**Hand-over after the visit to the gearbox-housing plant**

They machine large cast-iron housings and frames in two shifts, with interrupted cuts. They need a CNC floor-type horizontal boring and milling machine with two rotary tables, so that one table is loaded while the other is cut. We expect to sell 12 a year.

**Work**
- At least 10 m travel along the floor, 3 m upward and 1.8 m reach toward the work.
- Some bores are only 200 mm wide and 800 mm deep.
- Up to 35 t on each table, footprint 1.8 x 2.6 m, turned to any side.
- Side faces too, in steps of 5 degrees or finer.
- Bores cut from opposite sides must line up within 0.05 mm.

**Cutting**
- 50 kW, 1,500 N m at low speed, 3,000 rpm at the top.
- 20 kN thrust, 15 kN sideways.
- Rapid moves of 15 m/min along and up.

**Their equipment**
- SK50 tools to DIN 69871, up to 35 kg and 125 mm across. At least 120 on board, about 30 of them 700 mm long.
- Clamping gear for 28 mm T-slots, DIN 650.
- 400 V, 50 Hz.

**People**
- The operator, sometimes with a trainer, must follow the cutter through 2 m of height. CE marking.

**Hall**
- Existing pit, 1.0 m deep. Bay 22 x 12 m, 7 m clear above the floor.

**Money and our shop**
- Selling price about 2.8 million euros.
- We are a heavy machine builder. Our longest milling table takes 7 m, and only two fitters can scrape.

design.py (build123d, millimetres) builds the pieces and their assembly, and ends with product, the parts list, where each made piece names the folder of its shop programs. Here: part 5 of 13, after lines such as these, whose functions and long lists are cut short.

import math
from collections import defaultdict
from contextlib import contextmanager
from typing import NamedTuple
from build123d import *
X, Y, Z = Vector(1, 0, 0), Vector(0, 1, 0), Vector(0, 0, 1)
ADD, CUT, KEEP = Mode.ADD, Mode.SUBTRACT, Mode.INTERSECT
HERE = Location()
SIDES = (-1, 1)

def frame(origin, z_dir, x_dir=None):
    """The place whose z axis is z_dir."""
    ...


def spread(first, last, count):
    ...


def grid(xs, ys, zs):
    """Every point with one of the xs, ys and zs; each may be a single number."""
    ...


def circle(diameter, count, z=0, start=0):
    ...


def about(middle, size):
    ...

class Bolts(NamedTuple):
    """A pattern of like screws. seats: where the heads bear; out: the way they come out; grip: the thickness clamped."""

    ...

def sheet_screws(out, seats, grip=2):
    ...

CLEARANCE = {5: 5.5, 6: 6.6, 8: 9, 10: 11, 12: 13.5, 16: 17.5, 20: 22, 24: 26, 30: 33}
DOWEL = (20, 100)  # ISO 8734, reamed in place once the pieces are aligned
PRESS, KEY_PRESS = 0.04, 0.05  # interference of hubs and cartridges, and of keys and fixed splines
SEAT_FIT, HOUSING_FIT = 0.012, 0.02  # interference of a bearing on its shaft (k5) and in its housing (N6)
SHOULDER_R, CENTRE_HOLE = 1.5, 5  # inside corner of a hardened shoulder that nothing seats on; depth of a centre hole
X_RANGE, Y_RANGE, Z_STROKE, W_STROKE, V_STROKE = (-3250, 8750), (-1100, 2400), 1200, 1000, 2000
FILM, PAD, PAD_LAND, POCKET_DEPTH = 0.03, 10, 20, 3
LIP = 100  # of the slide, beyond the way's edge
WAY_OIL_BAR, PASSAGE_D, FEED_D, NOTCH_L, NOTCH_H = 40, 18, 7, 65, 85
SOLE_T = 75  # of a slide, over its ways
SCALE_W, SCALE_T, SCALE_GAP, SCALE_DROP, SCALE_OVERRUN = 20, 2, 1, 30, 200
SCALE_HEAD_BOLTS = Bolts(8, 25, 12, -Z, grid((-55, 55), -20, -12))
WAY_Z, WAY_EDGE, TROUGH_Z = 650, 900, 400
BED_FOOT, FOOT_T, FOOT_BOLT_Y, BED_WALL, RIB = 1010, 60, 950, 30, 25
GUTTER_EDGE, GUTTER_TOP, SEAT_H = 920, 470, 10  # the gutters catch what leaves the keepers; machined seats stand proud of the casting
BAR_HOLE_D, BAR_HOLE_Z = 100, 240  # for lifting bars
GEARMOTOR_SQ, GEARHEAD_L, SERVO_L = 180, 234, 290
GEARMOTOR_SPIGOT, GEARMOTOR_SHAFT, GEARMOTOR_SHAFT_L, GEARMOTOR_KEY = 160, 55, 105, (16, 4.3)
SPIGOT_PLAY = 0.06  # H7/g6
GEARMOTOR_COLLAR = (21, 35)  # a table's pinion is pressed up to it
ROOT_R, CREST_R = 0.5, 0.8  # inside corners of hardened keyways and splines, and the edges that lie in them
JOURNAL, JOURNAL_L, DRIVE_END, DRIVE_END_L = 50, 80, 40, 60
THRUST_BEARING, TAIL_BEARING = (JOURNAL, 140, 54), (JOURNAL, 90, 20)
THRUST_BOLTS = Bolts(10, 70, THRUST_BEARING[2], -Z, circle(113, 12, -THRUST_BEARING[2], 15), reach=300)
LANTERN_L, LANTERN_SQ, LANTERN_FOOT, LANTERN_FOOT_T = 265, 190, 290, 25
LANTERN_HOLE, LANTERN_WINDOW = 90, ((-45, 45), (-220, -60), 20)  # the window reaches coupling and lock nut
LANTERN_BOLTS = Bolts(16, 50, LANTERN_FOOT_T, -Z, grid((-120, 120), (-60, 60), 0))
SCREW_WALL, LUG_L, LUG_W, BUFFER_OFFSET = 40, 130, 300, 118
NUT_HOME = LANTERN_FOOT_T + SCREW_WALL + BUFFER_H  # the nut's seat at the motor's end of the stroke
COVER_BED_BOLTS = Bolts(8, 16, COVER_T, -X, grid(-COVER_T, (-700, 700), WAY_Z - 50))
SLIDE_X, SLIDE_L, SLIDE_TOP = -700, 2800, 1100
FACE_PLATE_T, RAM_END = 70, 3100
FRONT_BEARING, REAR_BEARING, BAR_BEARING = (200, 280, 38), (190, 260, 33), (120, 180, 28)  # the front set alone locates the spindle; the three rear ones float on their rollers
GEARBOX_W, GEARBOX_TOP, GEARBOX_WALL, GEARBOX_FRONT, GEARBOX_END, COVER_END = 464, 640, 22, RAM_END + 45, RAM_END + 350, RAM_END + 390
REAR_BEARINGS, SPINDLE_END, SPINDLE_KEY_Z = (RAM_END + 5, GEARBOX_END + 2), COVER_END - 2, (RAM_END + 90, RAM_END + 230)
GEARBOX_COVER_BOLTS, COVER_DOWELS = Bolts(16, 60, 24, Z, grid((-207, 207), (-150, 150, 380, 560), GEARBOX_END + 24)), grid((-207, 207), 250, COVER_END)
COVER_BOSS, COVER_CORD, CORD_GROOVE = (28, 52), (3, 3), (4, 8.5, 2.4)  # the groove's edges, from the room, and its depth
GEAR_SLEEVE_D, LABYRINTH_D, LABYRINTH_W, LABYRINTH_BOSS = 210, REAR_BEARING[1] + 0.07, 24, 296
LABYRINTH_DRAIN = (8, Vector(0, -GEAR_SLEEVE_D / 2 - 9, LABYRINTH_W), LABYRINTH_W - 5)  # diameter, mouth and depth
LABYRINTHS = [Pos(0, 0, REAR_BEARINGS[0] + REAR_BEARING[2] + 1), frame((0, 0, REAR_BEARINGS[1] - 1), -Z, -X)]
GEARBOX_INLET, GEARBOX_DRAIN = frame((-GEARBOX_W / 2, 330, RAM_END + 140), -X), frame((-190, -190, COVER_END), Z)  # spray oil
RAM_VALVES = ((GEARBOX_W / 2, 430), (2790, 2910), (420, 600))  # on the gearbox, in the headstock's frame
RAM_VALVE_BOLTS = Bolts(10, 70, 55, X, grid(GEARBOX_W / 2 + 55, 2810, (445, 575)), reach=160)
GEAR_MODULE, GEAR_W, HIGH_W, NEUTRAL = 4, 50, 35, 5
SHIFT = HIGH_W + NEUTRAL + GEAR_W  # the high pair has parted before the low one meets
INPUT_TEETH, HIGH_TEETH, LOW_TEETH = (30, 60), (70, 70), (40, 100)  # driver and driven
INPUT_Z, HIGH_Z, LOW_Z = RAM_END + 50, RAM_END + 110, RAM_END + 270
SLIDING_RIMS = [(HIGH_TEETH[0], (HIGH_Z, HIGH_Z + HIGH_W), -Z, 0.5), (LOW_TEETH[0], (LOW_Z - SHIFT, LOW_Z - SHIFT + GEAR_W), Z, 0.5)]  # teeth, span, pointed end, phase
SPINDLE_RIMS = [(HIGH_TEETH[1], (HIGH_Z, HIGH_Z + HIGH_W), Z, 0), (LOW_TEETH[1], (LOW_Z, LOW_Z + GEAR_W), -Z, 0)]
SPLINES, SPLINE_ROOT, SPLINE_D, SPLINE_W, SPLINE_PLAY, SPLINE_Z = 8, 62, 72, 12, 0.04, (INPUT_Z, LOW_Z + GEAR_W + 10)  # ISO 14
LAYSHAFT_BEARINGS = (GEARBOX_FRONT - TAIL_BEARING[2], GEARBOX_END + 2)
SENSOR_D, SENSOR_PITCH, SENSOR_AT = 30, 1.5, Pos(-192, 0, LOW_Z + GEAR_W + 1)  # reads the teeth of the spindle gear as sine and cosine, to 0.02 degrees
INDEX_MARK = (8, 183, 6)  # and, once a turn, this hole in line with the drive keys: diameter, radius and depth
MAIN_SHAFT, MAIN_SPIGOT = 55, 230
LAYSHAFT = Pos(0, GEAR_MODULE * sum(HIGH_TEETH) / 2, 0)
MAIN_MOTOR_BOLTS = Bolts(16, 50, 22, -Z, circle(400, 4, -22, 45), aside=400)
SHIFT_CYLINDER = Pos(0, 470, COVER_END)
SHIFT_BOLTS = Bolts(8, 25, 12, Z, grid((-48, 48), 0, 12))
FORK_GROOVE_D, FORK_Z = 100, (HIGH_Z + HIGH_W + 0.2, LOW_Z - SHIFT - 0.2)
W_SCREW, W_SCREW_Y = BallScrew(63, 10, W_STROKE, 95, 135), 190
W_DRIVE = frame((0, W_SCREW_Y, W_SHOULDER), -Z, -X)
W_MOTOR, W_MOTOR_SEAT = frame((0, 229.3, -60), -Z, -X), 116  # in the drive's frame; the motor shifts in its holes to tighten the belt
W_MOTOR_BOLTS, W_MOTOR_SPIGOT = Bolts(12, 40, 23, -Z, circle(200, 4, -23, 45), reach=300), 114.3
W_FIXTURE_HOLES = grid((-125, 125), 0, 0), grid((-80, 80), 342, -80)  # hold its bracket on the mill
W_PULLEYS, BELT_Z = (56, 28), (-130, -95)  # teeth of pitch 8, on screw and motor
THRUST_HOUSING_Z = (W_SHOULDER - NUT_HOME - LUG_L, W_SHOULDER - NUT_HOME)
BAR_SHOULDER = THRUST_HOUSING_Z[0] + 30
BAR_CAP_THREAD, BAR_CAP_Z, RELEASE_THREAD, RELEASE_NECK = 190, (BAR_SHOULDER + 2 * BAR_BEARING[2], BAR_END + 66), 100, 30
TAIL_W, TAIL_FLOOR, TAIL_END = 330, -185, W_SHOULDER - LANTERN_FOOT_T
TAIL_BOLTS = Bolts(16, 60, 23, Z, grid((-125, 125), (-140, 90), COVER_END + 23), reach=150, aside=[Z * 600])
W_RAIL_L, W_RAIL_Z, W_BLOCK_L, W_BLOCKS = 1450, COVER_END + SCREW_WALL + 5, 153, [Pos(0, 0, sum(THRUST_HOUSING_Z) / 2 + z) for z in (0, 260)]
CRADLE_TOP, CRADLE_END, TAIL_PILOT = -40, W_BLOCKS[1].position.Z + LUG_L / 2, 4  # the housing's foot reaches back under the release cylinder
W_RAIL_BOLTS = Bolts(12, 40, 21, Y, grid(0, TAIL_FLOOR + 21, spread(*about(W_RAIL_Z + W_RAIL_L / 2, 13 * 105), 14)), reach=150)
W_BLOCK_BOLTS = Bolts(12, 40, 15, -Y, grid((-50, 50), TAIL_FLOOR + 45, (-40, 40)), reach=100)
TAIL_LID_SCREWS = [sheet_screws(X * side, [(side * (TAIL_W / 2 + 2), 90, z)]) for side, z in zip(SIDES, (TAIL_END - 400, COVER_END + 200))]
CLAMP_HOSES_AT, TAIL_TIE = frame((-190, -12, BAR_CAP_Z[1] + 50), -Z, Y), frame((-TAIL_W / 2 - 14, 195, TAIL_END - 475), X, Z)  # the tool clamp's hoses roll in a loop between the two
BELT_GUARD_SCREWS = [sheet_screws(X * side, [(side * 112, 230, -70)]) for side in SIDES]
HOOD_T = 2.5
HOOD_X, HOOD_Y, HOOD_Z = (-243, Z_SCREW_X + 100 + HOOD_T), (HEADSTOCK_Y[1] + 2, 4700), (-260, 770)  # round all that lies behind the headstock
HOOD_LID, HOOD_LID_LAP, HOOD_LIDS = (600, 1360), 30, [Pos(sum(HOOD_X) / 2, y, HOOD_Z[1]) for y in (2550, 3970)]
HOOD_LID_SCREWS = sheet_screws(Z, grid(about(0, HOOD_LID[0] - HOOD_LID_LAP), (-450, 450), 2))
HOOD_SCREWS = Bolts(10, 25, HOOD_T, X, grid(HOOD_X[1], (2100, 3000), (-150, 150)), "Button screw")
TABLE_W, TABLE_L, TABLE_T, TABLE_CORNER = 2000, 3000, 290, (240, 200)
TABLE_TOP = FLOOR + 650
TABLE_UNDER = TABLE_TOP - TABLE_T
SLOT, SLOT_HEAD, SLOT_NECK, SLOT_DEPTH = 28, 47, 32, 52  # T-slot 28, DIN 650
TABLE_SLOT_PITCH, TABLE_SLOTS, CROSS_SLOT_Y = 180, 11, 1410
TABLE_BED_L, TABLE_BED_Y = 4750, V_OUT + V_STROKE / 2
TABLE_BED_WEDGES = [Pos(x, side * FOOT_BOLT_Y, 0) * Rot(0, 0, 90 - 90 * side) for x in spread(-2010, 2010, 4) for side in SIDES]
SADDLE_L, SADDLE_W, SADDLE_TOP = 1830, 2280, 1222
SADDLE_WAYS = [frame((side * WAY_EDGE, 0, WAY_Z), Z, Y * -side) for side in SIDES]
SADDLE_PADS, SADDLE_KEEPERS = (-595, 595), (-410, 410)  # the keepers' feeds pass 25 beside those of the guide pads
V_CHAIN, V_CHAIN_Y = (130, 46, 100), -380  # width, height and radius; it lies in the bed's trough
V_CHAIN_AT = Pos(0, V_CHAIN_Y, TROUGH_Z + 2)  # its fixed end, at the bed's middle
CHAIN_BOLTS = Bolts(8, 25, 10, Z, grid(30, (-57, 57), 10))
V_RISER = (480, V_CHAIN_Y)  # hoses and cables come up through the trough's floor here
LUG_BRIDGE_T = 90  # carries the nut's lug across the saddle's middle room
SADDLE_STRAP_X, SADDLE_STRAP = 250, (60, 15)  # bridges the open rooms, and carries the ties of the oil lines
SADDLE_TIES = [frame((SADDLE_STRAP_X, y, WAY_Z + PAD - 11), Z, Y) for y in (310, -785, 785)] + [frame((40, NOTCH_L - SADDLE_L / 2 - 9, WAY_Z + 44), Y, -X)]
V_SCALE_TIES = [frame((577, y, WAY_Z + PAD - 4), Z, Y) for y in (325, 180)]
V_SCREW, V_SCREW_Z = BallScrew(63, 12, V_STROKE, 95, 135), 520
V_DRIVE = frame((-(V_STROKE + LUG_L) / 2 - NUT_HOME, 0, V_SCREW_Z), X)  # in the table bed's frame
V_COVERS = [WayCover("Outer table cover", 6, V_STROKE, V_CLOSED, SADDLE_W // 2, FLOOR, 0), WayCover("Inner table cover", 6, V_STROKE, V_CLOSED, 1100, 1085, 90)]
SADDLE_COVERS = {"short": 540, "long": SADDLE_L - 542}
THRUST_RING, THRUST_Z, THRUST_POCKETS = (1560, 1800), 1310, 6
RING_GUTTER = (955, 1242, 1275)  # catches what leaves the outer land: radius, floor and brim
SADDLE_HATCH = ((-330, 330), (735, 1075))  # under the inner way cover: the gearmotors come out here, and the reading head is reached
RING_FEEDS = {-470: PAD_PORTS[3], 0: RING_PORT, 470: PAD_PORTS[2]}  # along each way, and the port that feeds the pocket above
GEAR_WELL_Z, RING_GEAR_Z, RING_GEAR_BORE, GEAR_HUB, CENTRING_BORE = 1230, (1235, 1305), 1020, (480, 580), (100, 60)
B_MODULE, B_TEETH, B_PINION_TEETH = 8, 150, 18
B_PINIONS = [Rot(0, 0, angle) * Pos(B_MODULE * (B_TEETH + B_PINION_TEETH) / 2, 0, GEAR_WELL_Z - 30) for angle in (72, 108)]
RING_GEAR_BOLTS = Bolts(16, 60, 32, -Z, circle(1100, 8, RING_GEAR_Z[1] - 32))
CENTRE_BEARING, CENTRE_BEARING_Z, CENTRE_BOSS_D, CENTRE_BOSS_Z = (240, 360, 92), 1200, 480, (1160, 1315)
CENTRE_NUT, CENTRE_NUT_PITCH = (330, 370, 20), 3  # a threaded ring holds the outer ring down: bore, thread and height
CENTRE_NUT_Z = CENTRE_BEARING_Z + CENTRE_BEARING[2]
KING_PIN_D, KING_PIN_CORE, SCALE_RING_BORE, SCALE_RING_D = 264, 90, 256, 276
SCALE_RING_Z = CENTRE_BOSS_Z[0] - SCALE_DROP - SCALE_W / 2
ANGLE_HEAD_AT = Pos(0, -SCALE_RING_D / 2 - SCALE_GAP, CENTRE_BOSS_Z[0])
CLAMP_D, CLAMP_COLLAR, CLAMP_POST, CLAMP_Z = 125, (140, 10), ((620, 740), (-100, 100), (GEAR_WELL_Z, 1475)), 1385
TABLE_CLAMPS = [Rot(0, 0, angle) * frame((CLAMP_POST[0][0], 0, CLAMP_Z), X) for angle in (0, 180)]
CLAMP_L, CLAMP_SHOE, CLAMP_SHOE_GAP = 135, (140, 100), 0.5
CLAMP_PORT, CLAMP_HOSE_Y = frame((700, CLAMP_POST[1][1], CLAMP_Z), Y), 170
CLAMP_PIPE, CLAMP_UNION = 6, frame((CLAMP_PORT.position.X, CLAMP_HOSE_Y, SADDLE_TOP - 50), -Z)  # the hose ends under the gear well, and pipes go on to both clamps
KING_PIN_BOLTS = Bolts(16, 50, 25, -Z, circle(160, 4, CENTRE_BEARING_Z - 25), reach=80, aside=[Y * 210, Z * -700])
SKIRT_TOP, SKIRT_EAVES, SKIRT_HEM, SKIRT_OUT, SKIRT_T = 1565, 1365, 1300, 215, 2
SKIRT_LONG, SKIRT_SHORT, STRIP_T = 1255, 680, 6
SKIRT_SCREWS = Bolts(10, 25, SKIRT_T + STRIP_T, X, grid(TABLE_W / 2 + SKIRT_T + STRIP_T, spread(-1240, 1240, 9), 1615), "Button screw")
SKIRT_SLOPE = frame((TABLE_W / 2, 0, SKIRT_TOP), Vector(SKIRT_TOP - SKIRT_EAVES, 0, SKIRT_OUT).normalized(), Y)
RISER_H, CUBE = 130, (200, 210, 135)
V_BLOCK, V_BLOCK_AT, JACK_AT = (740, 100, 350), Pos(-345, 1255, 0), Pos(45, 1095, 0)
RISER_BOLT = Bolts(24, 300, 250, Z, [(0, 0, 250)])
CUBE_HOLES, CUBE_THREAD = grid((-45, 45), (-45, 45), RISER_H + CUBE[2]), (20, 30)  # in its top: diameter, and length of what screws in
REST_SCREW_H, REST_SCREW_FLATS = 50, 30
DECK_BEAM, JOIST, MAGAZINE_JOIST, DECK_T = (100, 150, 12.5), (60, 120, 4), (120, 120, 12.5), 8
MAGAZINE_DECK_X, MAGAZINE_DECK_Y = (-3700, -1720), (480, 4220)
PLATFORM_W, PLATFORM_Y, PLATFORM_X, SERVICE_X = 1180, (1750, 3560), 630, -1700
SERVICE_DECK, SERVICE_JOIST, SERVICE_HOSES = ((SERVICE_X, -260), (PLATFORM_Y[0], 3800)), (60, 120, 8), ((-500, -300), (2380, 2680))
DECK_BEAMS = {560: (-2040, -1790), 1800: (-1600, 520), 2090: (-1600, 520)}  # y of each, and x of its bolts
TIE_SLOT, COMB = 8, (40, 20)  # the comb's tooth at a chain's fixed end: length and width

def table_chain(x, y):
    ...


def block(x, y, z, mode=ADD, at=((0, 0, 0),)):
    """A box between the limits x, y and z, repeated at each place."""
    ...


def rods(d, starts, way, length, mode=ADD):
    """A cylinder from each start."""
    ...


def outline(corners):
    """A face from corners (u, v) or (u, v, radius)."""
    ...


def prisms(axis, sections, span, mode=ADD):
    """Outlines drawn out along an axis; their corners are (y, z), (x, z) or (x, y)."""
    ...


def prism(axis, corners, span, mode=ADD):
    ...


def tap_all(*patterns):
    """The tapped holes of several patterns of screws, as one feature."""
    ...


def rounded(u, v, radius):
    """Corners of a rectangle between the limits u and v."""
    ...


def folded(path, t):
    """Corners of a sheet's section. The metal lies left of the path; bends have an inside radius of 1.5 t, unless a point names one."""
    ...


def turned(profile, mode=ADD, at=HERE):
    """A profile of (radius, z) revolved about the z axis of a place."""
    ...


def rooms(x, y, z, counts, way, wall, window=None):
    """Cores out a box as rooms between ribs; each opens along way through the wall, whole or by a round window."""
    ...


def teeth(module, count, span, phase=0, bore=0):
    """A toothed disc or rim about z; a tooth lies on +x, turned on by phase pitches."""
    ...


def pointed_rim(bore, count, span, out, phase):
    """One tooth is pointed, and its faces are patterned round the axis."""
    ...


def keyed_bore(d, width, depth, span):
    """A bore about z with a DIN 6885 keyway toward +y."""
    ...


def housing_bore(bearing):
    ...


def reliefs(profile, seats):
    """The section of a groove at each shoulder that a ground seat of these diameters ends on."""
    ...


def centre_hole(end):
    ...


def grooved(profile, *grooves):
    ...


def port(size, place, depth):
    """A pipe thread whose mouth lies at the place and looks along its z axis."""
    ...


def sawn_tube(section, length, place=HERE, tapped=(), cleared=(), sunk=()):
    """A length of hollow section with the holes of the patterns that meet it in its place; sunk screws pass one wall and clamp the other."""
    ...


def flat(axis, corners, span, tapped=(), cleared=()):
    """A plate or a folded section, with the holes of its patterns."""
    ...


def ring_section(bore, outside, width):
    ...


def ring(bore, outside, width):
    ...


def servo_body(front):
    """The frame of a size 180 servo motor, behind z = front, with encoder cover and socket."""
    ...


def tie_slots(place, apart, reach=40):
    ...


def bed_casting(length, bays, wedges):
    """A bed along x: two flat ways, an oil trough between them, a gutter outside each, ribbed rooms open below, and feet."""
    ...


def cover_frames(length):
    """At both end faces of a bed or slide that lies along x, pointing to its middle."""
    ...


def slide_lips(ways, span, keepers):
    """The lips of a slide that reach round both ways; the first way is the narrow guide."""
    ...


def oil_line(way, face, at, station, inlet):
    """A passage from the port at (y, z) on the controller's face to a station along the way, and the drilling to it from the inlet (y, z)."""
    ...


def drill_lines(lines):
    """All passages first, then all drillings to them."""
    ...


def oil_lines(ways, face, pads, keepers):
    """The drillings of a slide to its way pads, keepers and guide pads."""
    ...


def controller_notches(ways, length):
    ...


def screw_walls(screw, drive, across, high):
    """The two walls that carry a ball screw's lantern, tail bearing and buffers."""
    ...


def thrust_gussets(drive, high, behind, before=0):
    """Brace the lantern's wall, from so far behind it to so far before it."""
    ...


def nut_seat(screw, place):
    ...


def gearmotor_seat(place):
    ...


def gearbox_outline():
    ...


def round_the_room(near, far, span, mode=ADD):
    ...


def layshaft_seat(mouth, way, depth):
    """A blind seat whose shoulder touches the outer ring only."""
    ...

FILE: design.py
def make_gearbox_cover():
    with BuildPart() as cover:
        prism("z", gearbox_outline(), (GEARBOX_END, COVER_END))
        rods(LABYRINTH_BOSS, [LABYRINTHS[1].position], -Z, LABYRINTH_W)
        rods(housing_bore(REAR_BEARING), [(0, 0, COVER_END)], -Z, 100, CUT)
        round_the_room(*CORD_GROOVE[:2], (GEARBOX_END, GEARBOX_END + CORD_GROOVE[2]), CUT)
        rods(DOWEL[0], COVER_DOWELS, -Z, DOWEL[1], CUT)
        layshaft_seat(GEARBOX_END, Z, TAIL_BEARING[2] + 2.2)
        rods(SENSOR_D, [SENSOR_AT.position], Z, 100, CUT)
        rods(12, [(0, GEARBOX_TOP, GEARBOX_END + 20)], -Y, 28, CUT)  # eye bolt
        rods(24, [SHIFT_CYLINDER.position], -Z, 40, CUT)
        port("G1/2", GEARBOX_DRAIN, COVER_END - GEARBOX_END)
        GEARBOX_COVER_BOLTS.clear(COVER_END - GEARBOX_END)
        TAIL_BOLTS.tap(48)
        SHIFT_BOLTS.at(SHIFT_CYLINDER).tap()
    return cover.part


def make_cover_seal():
    with BuildPart() as seal:
        round_the_room(*about(sum(CORD_GROOVE[:2]) / 2, COVER_CORD[0]), about(GEARBOX_END + CORD_GROOVE[2] / 2, COVER_CORD[1]))
    return seal.part


def labyrinth_chambers():
    return [rounded((GEAR_SLEEVE_D / 2, GEAR_SLEEVE_D / 2 + 8), about(z, 4), 0) for z in spread(5, LABYRINTH_W - 5, 3)]


def make_labyrinth_ring():
    """z points into the gearbox; the drain lies lowest."""
    d, mouth, depth = LABYRINTH_DRAIN
    with BuildPart() as seal:
        grooved(ring_section(GEAR_SLEEVE_D + 0.8, LABYRINTH_D, LABYRINTH_W), *labyrinth_chambers())
        turned([(0, 0), (d / 2, 0), (d / 2, depth), (0, depth + 0.3 * d)], CUT, frame(mouth, -Z))
    return seal.part


def make_spindle_sensor():
    with BuildPart() as sensor:
        rods(SENSOR_D, [(0, 0, 0)], Z, 85)
        rods(12, [(0, 0, 85)], Z, 12)
        prism("z", circle(41.6, 6, start=30), (COVER_END - SENSOR_AT.position.Z, 74))
    return sensor.part


def make_ram_valves():
    (left, right), (front, rear), (low, _) = RAM_VALVES
    with BuildPart() as valves:
        block(*RAM_VALVES)
        block((-22, 22), (front, rear), (low - 85, low), at=grid(spread(left + 28, right - 25, 4), 0, 0))
        RAM_VALVE_BOLTS.clear(right - left)
    return valves.part


def spline_section(size, play=0, hub=False):
    """A straight-sided spline, centred on its root; a hub has room at the tips."""
    root, tip, wide = size
    with BuildSketch(mode=Mode.PRIVATE) as section:
        with PolarLocations(0, SPLINES // 2, angular_range=180):
            Rectangle(2 * tip, wide + play)
        Circle(tip / 2 + 0.2 * hub, mode=KEEP)
        Circle((root + play) / 2)
        for corners, radius in zip(section.vertices().group_by(SortBy.DISTANCE, tol_digits=1), (CREST_R, ROOT_R) if hub else (ROOT_R, CREST_R)):
            fillet([corner for corner in section.vertices() if any(corner.distance_to(sharp) < 0.01 for sharp in corners)], radius)
    return section.sketch


def splines(span, play=0, mode=ADD, size=(SPLINE_ROOT, SPLINE_D, SPLINE_W)):
    extrude(Pos(0, 0, span[0]) * spline_section(size, play, mode == CUT), span[1] - span[0], dir=Z, mode=mode)


def layshaft_profile():
    (front, rear), seat, collar = LAYSHAFT_BEARINGS, (JOURNAL + SEAT_FIT) / 2, SPLINE_ROOT / 2 - 2
    end = lambda z, way, spline: [(0, z), (seat - 1, z), (seat, z + 2 * way), (seat, z + TAIL_BEARING[2] * way), (collar, z + TAIL_BEARING[2] * way), (collar, spline, SHOULDER_R),
                                  (SPLINE_D / 2 - 1, spline), (SPLINE_D / 2, spline + way)]
    return end(front, 1, SPLINE_Z[0]) + end(rear + TAIL_BEARING[2], -1, SPLINE_Z[1])[::-1]


def make_layshaft():
    profile = layshaft_profile()
    with BuildPart() as shaft:
        grooved(profile, *reliefs(profile, [JOURNAL + SEAT_FIT]), centre_hole(profile[-1][1]))
        splines((RAM_END, COVER_END), mode=KEEP)
    return shaft.part


def make_input_pinion():
    span = (INPUT_Z - RAM_END - 5, INPUT_Z - RAM_END + GEAR_W + 5)
    with BuildPart() as pinion:
        teeth(GEAR_MODULE, INPUT_TEETH[0], span)
        keyed_bore(MAIN_SHAFT - PRESS, *GEARMOTOR_KEY, span)
    return pinion.part


def make_input_gear():
    span = (INPUT_Z, INPUT_Z + GEAR_W)
    with BuildPart() as gear:
        teeth(GEAR_MODULE, INPUT_TEETH[1], span)
        splines(span, -KEY_PRESS, CUT)
    return gear.part


def sliding_gear_profile():
    """Its two rims, and the fork's groove between them."""
    (big, small), neck, start = (GEAR_MODULE * (count[0] + 2) / 2 for count in (HIGH_TEETH, LOW_TEETH)), FORK_GROOVE_D / 2, LOW_Z - SHIFT
    return [(big, HIGH_Z), (big, HIGH_Z + HIGH_W), (neck, HIGH_Z + HIGH_W), (neck, start), (small, start), (small, start + GEAR_W)]


def make_sliding_gear():
    span = HIGH_Z, LOW_Z - SHIFT + GEAR_W
    with BuildPart() as gear:
        grooved(rounded((0, FORK_GROOVE_D / 2), span, 0), *reliefs(sliding_gear_profile(), [FORK_GROOVE_D]))
        splines(span, SPLINE_PLAY, CUT)
        add([pointed_rim(FORK_GROOVE_D - 10, *rim) for rim in SLIDING_RIMS])
    return gear.part


def spindle_gear_hub():
    """Its ends space the two rear bearings. The keys drive it; its fit is light, to spare the bush beneath."""
    bore, sleeve, hub, front, rear = (REAR_BEARING[0] - HOUSING_FIT) / 2, GEAR_SLEEVE_D / 2, 120, REAR_BEARINGS[0] + REAR_BEARING[2], REAR_BEARINGS[1]
    web, blend, start, end = hub + 4, 2, SPINDLE_KEY_Z[0] - 10, LOW_Z + GEAR_W
    return [(bore, front), (sleeve, front), (sleeve, start, blend), (hub, start), (hub, HIGH_Z, blend), (web, HIGH_Z), (web, HIGH_Z + HIGH_W), (hub, HIGH_Z + HIGH_W, blend),
            (hub, LOW_Z, blend), (web, LOW_Z), (web, end), (sleeve, end, blend), (sleeve, rear), (bore, rear)]


def spindle_gear_keyways():
    """Their width, and how far they reach from the axis."""
    return 28 + 2 * PRESS, REAR_BEARING[0] / 2 + 6.5


def make_spindle_gear():
    width, reach = spindle_gear_keyways()
    with BuildPart() as gear:
        turned(spindle_gear_hub())
        prism("z", rounded((-reach, reach), about(0, width), ROOT_R), (RAM_END, COVER_END), CUT)
        add([pointed_rim(GEAR_SLEEVE_D + 20, *rim) for rim in SPINDLE_RIMS])
        rods(INDEX_MARK[0], [(-INDEX_MARK[1], 0, LOW_Z + GEAR_W)], -Z, INDEX_MARK[2], CUT)
    return gear.part


def make_shift_fork():
    top = SHIFT_CYLINDER.position.Y - LAYSHAFT.position.Y
    with BuildPart() as fork:
        prism("z", [(-72, -30, 8), (72, -30, 8), (72, 60, 20), (28, top + 28, 20), (-28, top + 28, 20), (-72, 60, 20)], FORK_Z)
        rods(FORK_GROOVE_D + 0.1, [(0, 0, FORK_Z[0])], Z, GEAR_W, CUT)
        block(about(0, FORK_GROOVE_D + 0.1), (-30, 0), FORK_Z, CUT)
        rods(20, [(0, top, FORK_Z[0])], Z, GEAR_W, CUT)
    return fork.part


def make_shift_cylinder():
    with BuildPart() as cylinder:
        block((-60, 60), (-32, 32), (0, SHIFT_BOLTS.grip))
        rods(62, [(0, 0, 0)], Z, SHIFT + 60)
        turned([(0, 0), (11.05, 0), (11.05, 20), (20.05, 20), (20.05, 40 + SHIFT), (0, 40 + SHIFT)], CUT)
        SHIFT_BOLTS.clear()
    return cylinder.part


def make_shift_rod():
    with BuildPart() as rod:
        tip, shoulder = (z - COVER_END for z in FORK_Z)
        turned([(0, tip), (10, tip), (10, shoulder), (11, shoulder), (11, 20), (20, 20), (20, 40), (0, 40)])
    return rod.part


def motor_bore(d):
    turned([(0, 10), (d / 2 + 0.1, 10), (d / 2 + 0.1, -59.9), (50.1, -59.9), (50.1, -200.1), (0, -200.1)], CUT)


def make_motor_shaft(d, length, key, key_high):
    with BuildPart() as shaft:
        turned([(0, length), (d / 2, length), (d / 2, -60), (50, -60), (50, -200), (0, -200)])
        prism("z", rounded(about(0, key), (0, d / 2 + key_high), CREST_R), (0.4 * length, length - 4))
    return shaft.part


def make_main_motor_case():
    with BuildPart() as case:
        prism("z", rounded((-170, 170), (-170, 170), 20), (-MAIN_MOTOR_BOLTS.grip, 0))
        corners = [(158, 100), (100, 158), (-100, 158), (-158, 100)]
        prism("z", corners + [(-u, -v) for u, v in corners], (-680, 0))
        rods(290, [(0, 0, -680)], -Z, 130)  # fan cowl
        block((-100, 100), (158, 245), (-620, -380))  # terminal box
        rods(MAIN_SPIGOT, [(0, 0, 0)], Z, 5)
        motor_bore(MAIN_SHAFT)
        MAIN_MOTOR_BOLTS.clear()
    return case.part

def make_tail_housing():
    half, end, sill = TAIL_W / 2, W_RAIL_Z + W_RAIL_L + 5, CRADLE_TOP + 5
    with BuildPart() as tail:
        block((-half, half), (TAIL_FLOOR - 30, W_SCREW_Y + 60), (COVER_END, TAIL_END))
        block((-half, half), (TAIL_FLOOR - 30, sill), (TAIL_END, end))
        prism("z", rounded((20 - half, half - 20), (TAIL_FLOOR, 2 * W_SCREW_Y), 12), (COVER_END, end), CUT)
        screw_walls(W_SCREW, W_DRIVE, (-half, half), (TAIL_FLOOR - W_SCREW_Y, 100))
        prism("z", [(20 - half, TAIL_FLOOR, 12), (half - 20, TAIL_FLOOR, 12), (half - 20, sill), (20 - half, sill)], (TAIL_END - SCREW_WALL, TAIL_END), CUT)  # passes the thrust housing's foot
        rods(housing_bore(REAR_BEARING) - SPIGOT_PLAY, [(0, 0, COVER_END)], -Z, TAIL_PILOT)
        rods(BAR_BEARING[1] + 16, [(0, 0, GEARBOX_END)], Z, TAIL_END - GEARBOX_END, CUT)
        rods(40, grid(-half, 60, (COVER_END + 300, TAIL_END - 300)), X, TAIL_W, CUT)  # for lifting bars
        rods(70, [TAIL_TIE.position], X, 40, CUT)
        prism("x", rounded((sill, 12), (THRUST_HOUSING_Z[1] - W_STROKE, TAIL_END + 30), 20), (-half, -BAR_BEARING[1] / 2), CUT)  # the tool clamp's hoses travel here
        rods(32, [(x, y, TAIL_END) for x, y, _ in TAIL_BOLTS.seats if y > sill], -Z, SCREW_WALL, CUT)  # for the key
        with Locations(*W_BLOCKS):
            rods(22, W_BLOCK_BOLTS.seats, -Y, 100, CUT)  # the blocks' screws go in from below
        TAIL_BOLTS.clear(17)
        for bolts in (W_RAIL_BOLTS, *TAIL_LID_SCREWS):
            bolts.tap()
    return tail.part


def make_tail_lid():
    half, top = TAIL_W / 2 + 2, W_SCREW_Y + 108
    with BuildPart() as lid:
        add(flat("z", folded([(half, 70), (half, top), (-half, top), (-half, 70)], 2), (COVER_END + 5, TAIL_END - 1), cleared=TAIL_LID_SCREWS))
        tie_slots(TAIL_TIE, COMB[1])
    return lid.part


def make_thrust_housing():
    with BuildPart() as housing:
        prism("z", rounded((-138, 138), (TAIL_FLOOR + 60, W_SCREW_Y + 75), 20), THRUST_HOUSING_Z)
        prism("z", [(-138, TAIL_FLOOR + 60, 20), (138, TAIL_FLOOR + 60, 20), (138, CRADLE_TOP), (-138, CRADLE_TOP)], (THRUST_HOUSING_Z[1], CRADLE_END))
        rods(BAR_CAP_THREAD + 10, [(0, 0, THRUST_HOUSING_Z[1])], Z, CRADLE_END - THRUST_HOUSING_Z[1], CUT)
        rods(BAR_BEARING[1] - 16, [(0, 0, THRUST_HOUSING_Z[0])], Z, LUG_L, CUT)
        rods(housing_bore(BAR_BEARING), [(0, 0, BAR_SHOULDER)], Z, LUG_L, CUT)
        rods(BAR_CAP_THREAD, [(0, 0, BAR_CAP_Z[0] + 2)], Z, LUG_L, CUT)
        rods(12, [(80, W_SCREW_Y + 75, sum(THRUST_HOUSING_Z) / 2)], -Y, 28, CUT)  # eye bolt
        nut_seat(W_SCREW, W_DRIVE * Pos(0, 0, NUT_HOME))
        with Locations(*W_BLOCKS):
            W_BLOCK_BOLTS.tap()
    return housing.part


def rail_section(play):
    """Profile rail 45, standing on the tail housing's floor."""
    half = [(22.5, 0), (22.5, 14), (16, 20), (16, 24), (22.5, 30), (22.5, 38 + play)]
    return [(u + play, TAIL_FLOOR + v) for u, v in half] + [(-u - play, TAIL_FLOOR + v) for u, v in half[::-1]]


def make_w_rail():
    with BuildPart() as rail:
        prism("z", rail_section(0), (W_RAIL_Z, W_RAIL_Z + W_RAIL_L))
        W_RAIL_BOLTS.clear(17)
    return rail.part


def make_w_block():
    span = about(0, W_BLOCK_L)
    with BuildPart() as runner:
        block((-39, 39), (TAIL_FLOOR + 9.5, TAIL_FLOOR + 60), span)
        block((-60, 60), (TAIL_FLOOR + 45, TAIL_FLOOR + 60), span)
        prism("z", rail_section(0.05), span, CUT)
        W_BLOCK_BOLTS.clear()
    return runner.part


def make_w_motor_bracket():
    with BuildPart() as bracket:
        prism("z", rounded(about(0, LANTERN_FOOT), (-85, 100), 15), (0, LANTERN_FOOT_T))
        prism("x", [(85, LANTERN_FOOT_T), (110, LANTERN_FOOT_T), (110, -60, 10), (355, -60), (355, -80), (85, -80)], (-110, 110))
        rods(LANTERN_HOLE, [(0, 0, 0)], Z, LANTERN_FOOT_T, CUT)
        rods(W_MOTOR_SEAT, [W_MOTOR.position], -Z, 20, CUT)
        rods(CLEARANCE[6], sum(W_FIXTURE_HOLES, []), Z, LANTERN_FOOT_T, CUT)
        LANTERN_BOLTS.clear()
        THRUST_BOLTS.tap(LANTERN_FOOT_T)
        for bolts in (W_MOTOR_BOLTS.at(W_MOTOR), *BELT_GUARD_SCREWS):
            bolts.tap()
    return bracket.part


def make_w_motor_case():
    with BuildPart() as case:
        prism("z", rounded(about(0, GEARMOTOR_SQ), about(0, GEARMOTOR_SQ), 8), (-W_MOTOR_BOLTS.grip, 0))
        servo_body(0)
        rods(W_MOTOR_SPIGOT, [(0, 0, 0)], Z, 3.2)
        rods(27, W_MOTOR_BOLTS.seats, -Z, SERVO_L, CUT)
        W_MOTOR_BOLTS.clear()
        motor_bore(35)
    return case.part


def pulley_radius(count):
    return 4 * count / math.pi - 0.7


def make_pulley(count, bore, key=None):
    r, (low, high) = pulley_radius(count), BELT_Z
    with BuildPart() as pulley:
        turned([(bore / 2, low - 8), (r + 6, low - 8), (r + 6, low - 1), (r, low - 1), (r, high + 1), (r + 6, high + 1), (r + 6, high + 8), (bore / 2, high + 8)])
        if key:
            keyed_bore(bore, *key, (low - 8, high + 8))
    return pulley.part


def make_w_belt():
    (big, small), distance = map(pulley_radius, W_PULLEYS), W_MOTOR.position.Y
    sin = (big - small) / distance
    cos = math.sqrt(1 - sin * sin)
    with BuildPart() as belt:
        for more, mode in ((4, ADD), (0, CUT)):
            half = [((big + more) * cos, (big + more) * sin), ((small + more) * cos, distance + (small + more) * sin)]
            prism("z", half + [(-u, v) for u, v in half[::-1]], BELT_Z, mode)
            for r, y in ((big, 0), (small, distance)):
                rods(2 * (r + more), [(0, y, BELT_Z[0])], Z, BELT_Z[1] - BELT_Z[0], mode)
    return belt.part


def make_belt_guard():
    return flat("y", folded([(-112, -58), (-112, -155), (112, -155), (112, -58)], 2), (-90, 330), cleared=BELT_GUARD_SCREWS)


def make_tail_hood():
    (left, right), (low, high), front = HOOD_X, HOOD_Z, HOOD_Y[0]
    with BuildPart() as hood:
        prism("y", folded([(right, low - 2), (right, high, 30), (left, high, 30), (left, low - 2)], HOOD_T), HOOD_Y)
        for span in ((left + 40, left + 70), (right - 150, right - 40)):  # pipes, hoses and cables come in here
            prism("z", rounded(span, about(front, 160), 10), (high - HOOD_T, high), CUT)
        for place in HOOD_LIDS:
            extrude(place * outline(rounded(*(about(0, size - 2 * HOOD_LID_LAP) for size in HOOD_LID), 30)), HOOD_T, dir=-Z, mode=CUT)
            HOOD_LID_SCREWS.at(place).tap()
        HOOD_SCREWS.clear()
    return hood.part


def make_hood_lid():
    return flat("z", rounded(*(about(0, size) for size in HOOD_LID), 20), (0, 2), cleared=[HOOD_LID_SCREWS])


def make_tail_hood_floor():
    """Folded up at the back, where it closes the hood."""
    left, right, low, high, end = HOOD_X[0] + HOOD_T, HOOD_X[1] - HOOD_T, HOOD_Z[0] - 2, HOOD_Z[1] - HOOD_T, HOOD_Y[1]
    with BuildPart() as floor:
        prism("x", folded([(HOOD_Y[0], low), (end, low), (end, high)], 2), (left, right))
        prism("y", [(right, low), (right, high, 30), (left, high, 30), (left, low)], HOOD_Y, KEEP)
        block((-90, 90), (end - 2, end), (0, 8), CUT, grid(spread(left + 130, right - 130, 3), 0, spread(420, 700, 15)))  # the main motor's air leaves here
    return floor.part


# ======== Sliding rotary tables ========
def t_slot(middle, top):
    half = [(SLOT / 2, top), (SLOT / 2, top - SLOT_NECK), (SLOT_HEAD / 2, top - SLOT_NECK), (SLOT_HEAD / 2, top - SLOT_DEPTH)]
    return [(middle + u, z) for u, z in half] + [(middle - u, z) for u, z in half[::-1]]


def saddle_cover_places():
    starts = {"short": -SADDLE_L / 2, "long": SADDLE_L / 2 - SADDLE_COVERS["long"]}
    return [(size, Rot(0, 0, angle) * Pos(0, start, 0)) for size, start in starts.items() for angle in (0, 180)]


def saddle_cover_screws(size):
    return sheet_screws(Z, grid(WAY_EDGE + 70, (60, SADDLE_COVERS[size] - 60), SADDLE_TOP + 3), 3)


def make_table_bed():
    with BuildPart() as bed:
        bed_casting(TABLE_BED_L, 7, TABLE_BED_WEDGES)
        screw_walls(V_SCREW, V_DRIVE, (-220, 220), (TROUGH_Z - V_SCREW_Z, 115))
        thrust_gussets(V_DRIVE, (TROUGH_Z - V_SCREW_Z, 115), 540, 120)
        block((-V_STROKE / 2 - 200, 80), about(V_CHAIN_Y, V_CHAIN[0] + 20), (TROUGH_Z, V_CHAIN_AT.position.Z))  # the drag chain lies here
        CHAIN_BOLTS.at(V_CHAIN_AT).tap()
        rods(150, [(*V_RISER, TROUGH_Z)], Z, GUTTER_TOP - TROUGH_Z)
        rods(100, [(*V_RISER, GUTTER_TOP)], -Z, GUTTER_TOP - BAR_HOLE_Z, CUT)
        with Locations(*cover_frames(TABLE_BED_L)):
            COVER_BED_BOLTS.tap()
    return bed.part


def centre_bore():
    """Profile of the saddle's bore: the centre bearing's shoulder and seat, and the thread of its ring nut."""
    (low, high), seat, neck, step = CENTRE_BOSS_Z, housing_bore(CENTRE_BEARING) / 2, KING_PIN_D / 2 + 4, CENTRE_NUT_Z - 1
    return [(neck, low), (neck, CENTRE_BEARING_Z - 10), (seat - 15, CENTRE_BEARING_Z - 10), (seat - 15, CENTRE_BEARING_Z), (seat, CENTRE_BEARING_Z),
            (seat, step - 2), (seat + 2, step), (CENTRE_NUT[1] / 2, step), (CENTRE_NUT[1] / 2, high)]


def make_centre_ring_nut():
    bore, outside, height = CENTRE_NUT
    with BuildPart() as nut:
        add(ring(*CENTRE_NUT))
        rods(8, circle((bore + outside) / 2 - 2, 4, height), -Z, 10, CUT)  # for the pin spanner
    return nut.part


def make_table_saddle():
    span, sole, half = about(0, SADDLE_L), WAY_Z + PAD, WAY_EDGE + LIP
    inside, roof = about(0, SADDLE_L - 2 * NOTCH_L - 80), GEAR_WELL_Z - 30
    with BuildPart() as saddle:
        block((-half, half), span, (sole, SADDLE_TOP))
        block(about(0, SADDLE_W - 12), (-15, 15), (sole, SADDLE_TOP - 3), at=grid(0, about(0, SADDLE_L - 30), 0))  # end walls of the side covers
        inner, outer, (rim, floor, brim) = THRUST_RING[0] / 2 - 10, THRUST_RING[1] / 2 + 10, RING_GUTTER
        turned([(0, SADDLE_TOP), (rim, SADDLE_TOP), (rim, brim), (rim - 18, brim), (rim - 18, floor), (outer, floor), (outer, THRUST_Z - PAD), (inner, THRUST_Z - PAD), (inner, GEAR_WELL_Z), (0, GEAR_WELL_Z)])
        block((-40, 40), (inner - 10, outer + 5), (floor, brim), CUT, [HERE, Rot(0, 0, 180)])  # ducts from the gutter to the gear well
        for y in ((inside[0], -385), (-360, 360), (385, inside[1])):
            rooms((-480, 480), y, (sole + 50, roof), (1, 1, 1), -Z, 50)
        for side in SIDES:
            rooms(sorted((side * 510, side * (half - 50))), inside, (sole + SOLE_T, SADDLE_TOP - 50), (1, 4, 1), X * side, 50, 260)
        prism("y", rounded(*SADDLE_HATCH, 60), (350, span[1]), CUT)
        rods(CENTRE_BOSS_D, [(0, 0, CENTRE_BOSS_Z[0])], Z, CENTRE_BOSS_Z[1] - CENTRE_BOSS_Z[0])
        turned([(0, CENTRE_BOSS_Z[0]), *centre_bore(), (0, CENTRE_BOSS_Z[1])], CUT)
        SCALE_HEAD_BOLTS.at(ANGLE_HEAD_AT).tap()
        block((-480, 480), about(0, LUG_L), (sole, sole + LUG_BRIDGE_T))
        block(about(0, LUG_W), about(0, LUG_L), (V_SCREW_Z - 80, sole))
        chain = table_chain(0, 0)
        x, y, z = chain.ties[1].position + Z * chain.bundle / 2
        block(about(x, V_CHAIN[0]), about(0, LUG_L), (z, z + 15), at=grid(0, (0, y - 5), 0))  # for the drag chain's end, and for the tie of its cables
        chain.slots()
        for y in ((inside[0], 385), (770, inside[1])):
            block(about(SADDLE_STRAP_X, SADDLE_STRAP[0]), y, (sole, sole + SADDLE_STRAP[1]))
        rods(80, [tie.position + Z * 34 for tie in V_SCALE_TIES], Z, SOLE_T, CUT)
        with Locations(*SADDLE_TIES, *V_SCALE_TIES):
            tie_slots(HERE, COMB[1], 50)
        nut_seat(V_SCREW, frame((0, -LUG_L / 2, V_SCREW_Z), Y))
        slide_lips(SADDLE_WAYS, span, SADDLE_KEEPERS)
        controller_notches(SADDLE_WAYS, SADDLE_L)
        with Locations(*SADDLE_WAYS):
            rods(60, [(station, at[0], PAD + SOLE_T) for station, at in RING_FEEDS.items()], Z, SADDLE_TOP - sole - SOLE_T)
        drill_lines([oil_line(way, NOTCH_L - SADDLE_L / 2, at, station, (at[0], THRUST_Z - PAD - WAY_Z)) for way in SADDLE_WAYS for station, at in RING_FEEDS.items()])
        oil_lines(SADDLE_WAYS, NOTCH_L - SADDLE_L / 2, SADDLE_PADS, SADDLE_KEEPERS)
        with PolarLocations(0, 2):
            block(*CLAMP_POST)
            block((CLAMP_POST[0][1], THRUST_RING[0] / 2), CLAMP_POST[1], (GEAR_WELL_Z, THRUST_Z - RIB))  # ties it to the track's seat
            rods(CLAMP_D - 2 * PRESS, [TABLE_CLAMPS[0].position], X, CLAMP_POST[0][1] - CLAMP_POST[0][0], CUT)
            port("G1/4", CLAMP_PORT, CLAMP_POST[1][1])
            rods(CLAMP_PIPE, [CLAMP_UNION.position], Z, GEAR_WELL_Z - CLAMP_UNION.position.Z, CUT)
            rods(50, [(400, CLAMP_HOSE_Y, GEAR_WELL_Z)], -Z, 60, CUT)  # drains the gear well
            block((480, 540), about(CLAMP_HOSE_Y, 100), (sole + SOLE_T, roof - 150), CUT)
        for place in B_PINIONS:
            gearmotor_seat(place)
        tap_all(*(cover.slide_bolts.at(Rot(0, 0, 90) * place) for cover, place in zip(V_COVERS, cover_frames(SADDLE_L))),
                *(saddle_cover_screws(size).at(place) for size, place in saddle_cover_places()))
    return saddle.part


def make_table_clamp():
    body, (wide, high) = CLAMP_POST[0][1] - CLAMP_POST[0][0], CLAMP_SHOE
    with BuildPart() as clamp:
        block(about(0, wide), about(0, high), (CLAMP_L, 2 * CLAMP_L))
        rods(THRUST_RING[0], [(0, -high / 2, -CLAMP_POST[0][0] - CLAMP_SHOE_GAP)], Y, high, KEEP)
        turned([(0, 0), (CLAMP_D / 2, 0, 3), (CLAMP_D / 2, body), (35, body), (35, CLAMP_L), (0, CLAMP_L)])
        rods(CLAMP_COLLAR[0], [(0, 0, body)], Z, CLAMP_COLLAR[1])  # takes the piston's thrust into the post
    return clamp.part


def saddle_cover(size):
    with BuildPart() as cover:
        prism("y", folded([(SADDLE_W / 2, WAY_Z + 50), (SADDLE_W / 2, SADDLE_TOP + 3), (WAY_EDGE + 30, SADDLE_TOP + 3)], 3), (0, SADDLE_COVERS[size]))
        if size == "long":
            rods(2 * RING_GUTTER[0] + 6, [(0, SADDLE_COVERS[size] - SADDLE_L / 2, SADDLE_TOP)], Z, 3, CUT)  # passes the gutter
        saddle_cover_screws(size).clear()
    return cover.part


def make_saddle_cover_short():
    return saddle_cover("short")


def make_saddle_cover_long():
    return saddle_cover("long")


def ring_pocket(k):
    """Corners of a pocket of the thrust ring; its sides are arcs about the table's axis."""
    inner, outer, arc = THRUST_RING[0] / 2 + PAD_LAND, THRUST_RING[1] / 2 - PAD_LAND, 180 / THRUST_POCKETS - 3
    point = lambda r, angle, beyond=0: tuple(Vector(r, beyond).rotate(Axis.Z, 360 * k / THRUST_POCKETS + angle))[:2]
    side = lambda r: [(*point(r, -arc, -24), 12), (*point(r / math.cos(math.radians(arc)), 0), r), (*point(r, arc, 24), 12)]
    return side(outer) + side(inner)[::-1]


def make_thrust_ring():
    """The table's hydrostatic track."""
    with BuildPart() as track:
        turned(rounded([d / 2 for d in THRUST_RING], (0, PAD - FILM), 0))
        for k in range(THRUST_POCKETS):
            prism("z", ring_pocket(k), (PAD - POCKET_DEPTH, PAD), CUT)
        with Locations(*SADDLE_WAYS):
            rods(FEED_D + 2, [(station, at[0], -WAY_Z) for station, at in RING_FEEDS.items()], Z, PAD, CUT)
    return track.part


def gear_seat():
    pilot, face = RING_GEAR_BORE / 2 - 0.03, RING_GEAR_Z[1]
    return [(GEAR_HUB[0], face - 15), (pilot - 2, face - 15), (pilot, face - 13), (pilot, face), (GEAR_HUB[1], face)]


def king_pin():
    seat, end = CENTRE_BEARING[0] / 2 + SEAT_FIT, CENTRE_BEARING_Z + 1
    return [(KING_PIN_CORE / 2, end), (seat - 2, end), (seat, end + 6), (seat, CENTRE_NUT_Z), (KING_PIN_D / 2, CENTRE_NUT_Z)]


def table_top_casting():
    w, l = TABLE_W / 2, TABLE_L / 2
    half = [(w - TABLE_CORNER[0], -l), (w, TABLE_CORNER[1] - l), (w, l - TABLE_CORNER[1]), (w - TABLE_CORNER[0], l)]
    deck = TABLE_TOP - 100
    with BuildPart() as top:
        prism("z", half + [(-x, -y) for x, y in half], (TABLE_UNDER, TABLE_TOP))
        rooms((50 - w, w - 50), (-1270, 1270), (TABLE_UNDER, deck), (4, 6, 1), -Z, 0)
        for side in SIDES:
            rooms((-720, 720), sorted((side * 1295, side * 1460)), (TABLE_UNDER, deck), (3, 1, 1), -Z, 0)
        turned(rounded((GEAR_HUB[1], THRUST_RING[0] / 2), (TABLE_UNDER, CLAMP_POST[2][1] + 15), 0), CUT)  # the ribs pass over the clamps
        turned(rounded([d / 2 for d in THRUST_RING], (THRUST_Z, deck), 0))  # track
        turned([(GEAR_HUB[0], deck), *gear_seat(), (GEAR_HUB[1], deck)])
        turned([(KING_PIN_CORE / 2, deck), *king_pin(), (KING_PIN_D / 2, deck)])
    return top.part


def table_slots():
    """The axis and the section of each T-slot."""
    along = [("y", t_slot(TABLE_SLOT_PITCH * (k - TABLE_SLOTS // 2), TABLE_TOP)) for k in range(TABLE_SLOTS)]
    return along + [("x", t_slot(side * CROSS_SLOT_Y, TABLE_TOP)) for side in SIDES]


def make_table_top():
    with BuildPart() as top:
        add(table_top_casting())
        rods(CENTRING_BORE[0], [(0, 0, TABLE_TOP)], -Z, CENTRING_BORE[1], CUT)
        tap_all(RING_GEAR_BOLTS, KING_PIN_BOLTS, SKIRT_SCREWS, SKIRT_SCREWS.at(Rot(0, 0, 180)))
        for axis in "yx":
            prisms(axis, [section for along, section in table_slots() if along == axis], about(0, TABLE_L), CUT)
    return top.part


def make_ring_gear():
    with BuildPart() as gear:
        teeth(B_MODULE, B_TEETH, RING_GEAR_Z, bore=RING_GEAR_BORE)
        RING_GEAR_BOLTS.clear(RING_GEAR_Z[1] - RING_GEAR_Z[0])
        rods(12, circle(1100, 4, RING_GEAR_Z[0], 22.5), Z, 28, CUT)  # eye bolts
    return gear.part


def make_table_pinion():
    span = (GEARMOTOR_COLLAR[1], GEARMOTOR_SHAFT_L)
    with BuildPart() as pinion:
        teeth(B_MODULE, B_PINION_TEETH, span, 0.5)
        keyed_bore(GEARMOTOR_SHAFT - PRESS, *GEARMOTOR_KEY, span)
    return pinion.part


def make_king_pin_cap():
    """Clamps the centre bearing's inner ring and carries the ring of the angle encoder."""
    r, seat, floor, shoulder = KING_PIN_D / 2, SCALE_RING_BORE / 2 + SEAT_FIT, CENTRE_BEARING_Z - KING_PIN_BOLTS.grip, SCALE_RING_Z + SCALE_W
    with BuildPart() as cap:
        turned([(30, CENTRE_BEARING_Z), (r - 1, CENTRE_BEARING_Z), (r, CENTRE_BEARING_Z - 1), (r, shoulder), (seat, shoulder), (seat, SCALE_RING_Z + 2), (seat - 1, SCALE_RING_Z),
                (105, SCALE_RING_Z), (105, floor, 2), (30, floor)])
        KING_PIN_BOLTS.clear()
    return cap.part


def skirt_flap(top, foot):
    """Folds a flap plumb down from the skirt's slanted edge."""
    along, normal = (foot - top).normalized(), SKIRT_SLOPE.z_axis.direction
    section = Plane(top + along * 15, normal.cross(along), along)
    wall = Plane(top + section.x_dir * SKIRT_T, Vector(along.X, along.Y), Z.cross(along))
    down = section.to_local_coords(section.origin + wall.z_dir.cross(along) * 10)
    extrude(section * outline(folded([(0, 0), (SKIRT_T, 0), (SKIRT_T + down.X, down.Y)], SKIRT_T)), (foot - top).length - 27, dir=along)
    length, fall, hem = wall.to_local_coords(foot).X - 8, -along.Z / wall.x_dir.dot(along), wall.origin.Z - SKIRT_HEM
    extrude(wall * outline([(8, hem), (8, 8 * fall + 5), (length, length * fall + 5), (length, hem)]), SKIRT_T, dir=wall.z_dir)


def make_table_skirt():
    side, slope = TABLE_W / 2, math.hypot(SKIRT_OUT, SKIRT_TOP - SKIRT_EAVES)
    edge = [(SKIRT_LONG, -5), (SKIRT_SHORT, 5 - slope)]
    with BuildPart() as skirt:
        prism("y", folded([(side, TABLE_TOP - 8), (side, SKIRT_TOP), (side + SKIRT_OUT, SKIRT_EAVES), (side + SKIRT_OUT, SKIRT_HEM)], SKIRT_T), (0, SKIRT_LONG))
        extrude(SKIRT_SLOPE * outline([*edge, (SKIRT_SHORT, -slope - 100), (SKIRT_LONG, -slope - 100)]), 100, both=True, mode=CUT)
        skirt_flap(*((SKIRT_SLOPE * Pos(corner)).position for corner in edge))
        mirror(about=Plane.XZ)
        SKIRT_SCREWS.clear()
    return skirt.part


def make_skirt_strip():
    with BuildPart() as strip:
        block((TABLE_W / 2 + SKIRT_T, TABLE_W / 2 + SKIRT_T + STRIP_T), about(0, TABLE_L - 2 * TABLE_CORNER[1]), (SKIRT_TOP + 5, TABLE_TOP - 5))
        SKIRT_SCREWS.clear()
    return strip.part


def make_skirt_lid():
    with BuildPart() as lid:
        prism("z", rounded((-40, 40), (-85, -12), 6), (SKIRT_T, 2 * SKIRT_T))
    return lid.part


def make_riser():
    with BuildPart() as riser:
        prism("x", [(-115, 0), (115, 0), (115, 30), (60, 30, 11), (60, RISER_H), (-60, RISER_H), (-60, 30, 11), (-115, 30)], (-70, 70))
        for side in SIDES:
            prism("z", rounded((-13, 13), about(side * 105, 60), 13), (0, 30), CUT)
        RISER_BOLT.clear()
    return riser.part


def make_grid_cube():
    wide, long, high = CUBE
    levels = spread(RISER_H + 25, RISER_H + high - 25, 3)
    with BuildPart() as cube:
        block(about(0, wide), about(0, long), (RISER_H, RISER_H + high))
        for side in SIDES:
            rods(18, grid(side * wide / 2, spread(-75, 75, 4), levels), X * -side, 14, CUT)
            rods(18, grid(spread(-72, 72, 4), side * long / 2, levels), Y * -side, 14, CUT)
        RISER_BOLT.clear(high)
        rods(CUBE_THREAD[0], CUBE_HOLES, -Z, CUBE_THREAD[1] + 10, CUT)
    return cube.part


def make_eye_bolt():
    """DIN 580, M20."""
    with BuildPart() as bolt:
        turned([(0, -CUBE_THREAD[1]), (CUBE_THREAD[0] / 2, -CUBE_THREAD[1]), (CUBE_THREAD[0] / 2, 0), (20, 0), (20, 6), (9, 14), (0, 14)])
        with Locations(frame((0, 0, 37), X)):
            Torus(28, 8)
    return bolt.part


def make_rest_screw():
    """Its lock nut is drawn down on the cube, and keeps the height that is set."""
    with BuildPart() as screw:
        rods(CUBE_THREAD[0], [(0, 0, REST_SCREW_H)], -Z, REST_SCREW_H + CUBE_THREAD[1])
        for span, turn in (((0, 10), 0), ((REST_SCREW_H - 13, REST_SCREW_H), 30)):
            prism("z", circle(REST_SCREW_FLATS / math.cos(math.pi / 6), 6, start=turn), span)
    return screw.part


def make_cube_post(d, high):
    with BuildPart() as post:
        rods(CUBE_THREAD[0], [(0, 0, 0)], -Z, CUBE_THREAD[1])
        turned([(0, 0), (d / 2, 0), (d / 2, high - 2), (d / 2 - 2, high), (0, high)])
    return post.part


def v_notch():
    wide, _, high = V_BLOCK
    half = [(wide / 2 - 45, high), (10, high - 135), (10, high - 150)]
    return half + [(-x, z) for x, z in half[::-1]]


def make_v_block():
    wide, thick, high = V_BLOCK
    with BuildPart() as piece:
        block(about(0, wide), about(0, thick), (0, high))
        prism("y", v_notch(), about(0, thick), CUT)
        for side in SIDES:
            rods(16, [(side * wide / 2, 0, high - 100)], X * -side, 35, CUT)  # eye bolts
    return piece.part


def make_work_support():
    with BuildPart() as support:
        turned([(0, 0), (80, 0), (80, 18), (36, 18), (36, 420), (16, 420), (16, 505), (34, 505), (34, 530), (0, 530)])
    return support.part


def make_t_nut():
    with BuildPart() as nut:
        block((-22, 22), (-22, 22), (-SLOT_NECK - 18, -SLOT_NECK))
        block(about(0, SLOT - 0.4), (-22, 22), (-SLOT_NECK, 18 - SLOT_NECK))
        rods(24, [(0, 0, 0)], -Z, SLOT_DEPTH, CUT)
    return nut.part

# ======== Decks, railing and ladder ========
def deck_bolts(y):
    return Bolts(24, 50, DECK_BEAM[2], Z, grid(DECK_BEAMS[y], y, SLIDE_TOP + DECK_BEAM[2]), reach=DECK_BEAM[1])


def deck_beam_place(y):
    return frame((MAGAZINE_DECK_X[0], y, SLIDE_TOP + DECK_BEAM[1] / 2), X)


def deck_beam(y, end):
    return sawn_tube(DECK_BEAM, end - MAGAZINE_DECK_X[0], deck_beam_place(y), sunk=[deck_bolts(y)])


def make_deck_beam():
    return deck_beam(max(DECK_BEAMS), PLATFORM_X + PLATFORM_W)


def make_front_deck_beam():
    return deck_beam(min(DECK_BEAMS), MAGAZINE_DECK_X[1])


def make_magazine_joist():
    return sawn_tube(MAGAZINE_JOIST, MAGAZINE_DECK_Y[1] - MAGAZINE_DECK_Y[0])


def make_platform_joist():
    return sawn_tube(JOIST, PLATFORM_Y[1] - PLATFORM_Y[0])


def make_service_joist():
    return sawn_tube(SERVICE_JOIST, SERVICE_DECK[1][1] - SERVICE_DECK[1][0])
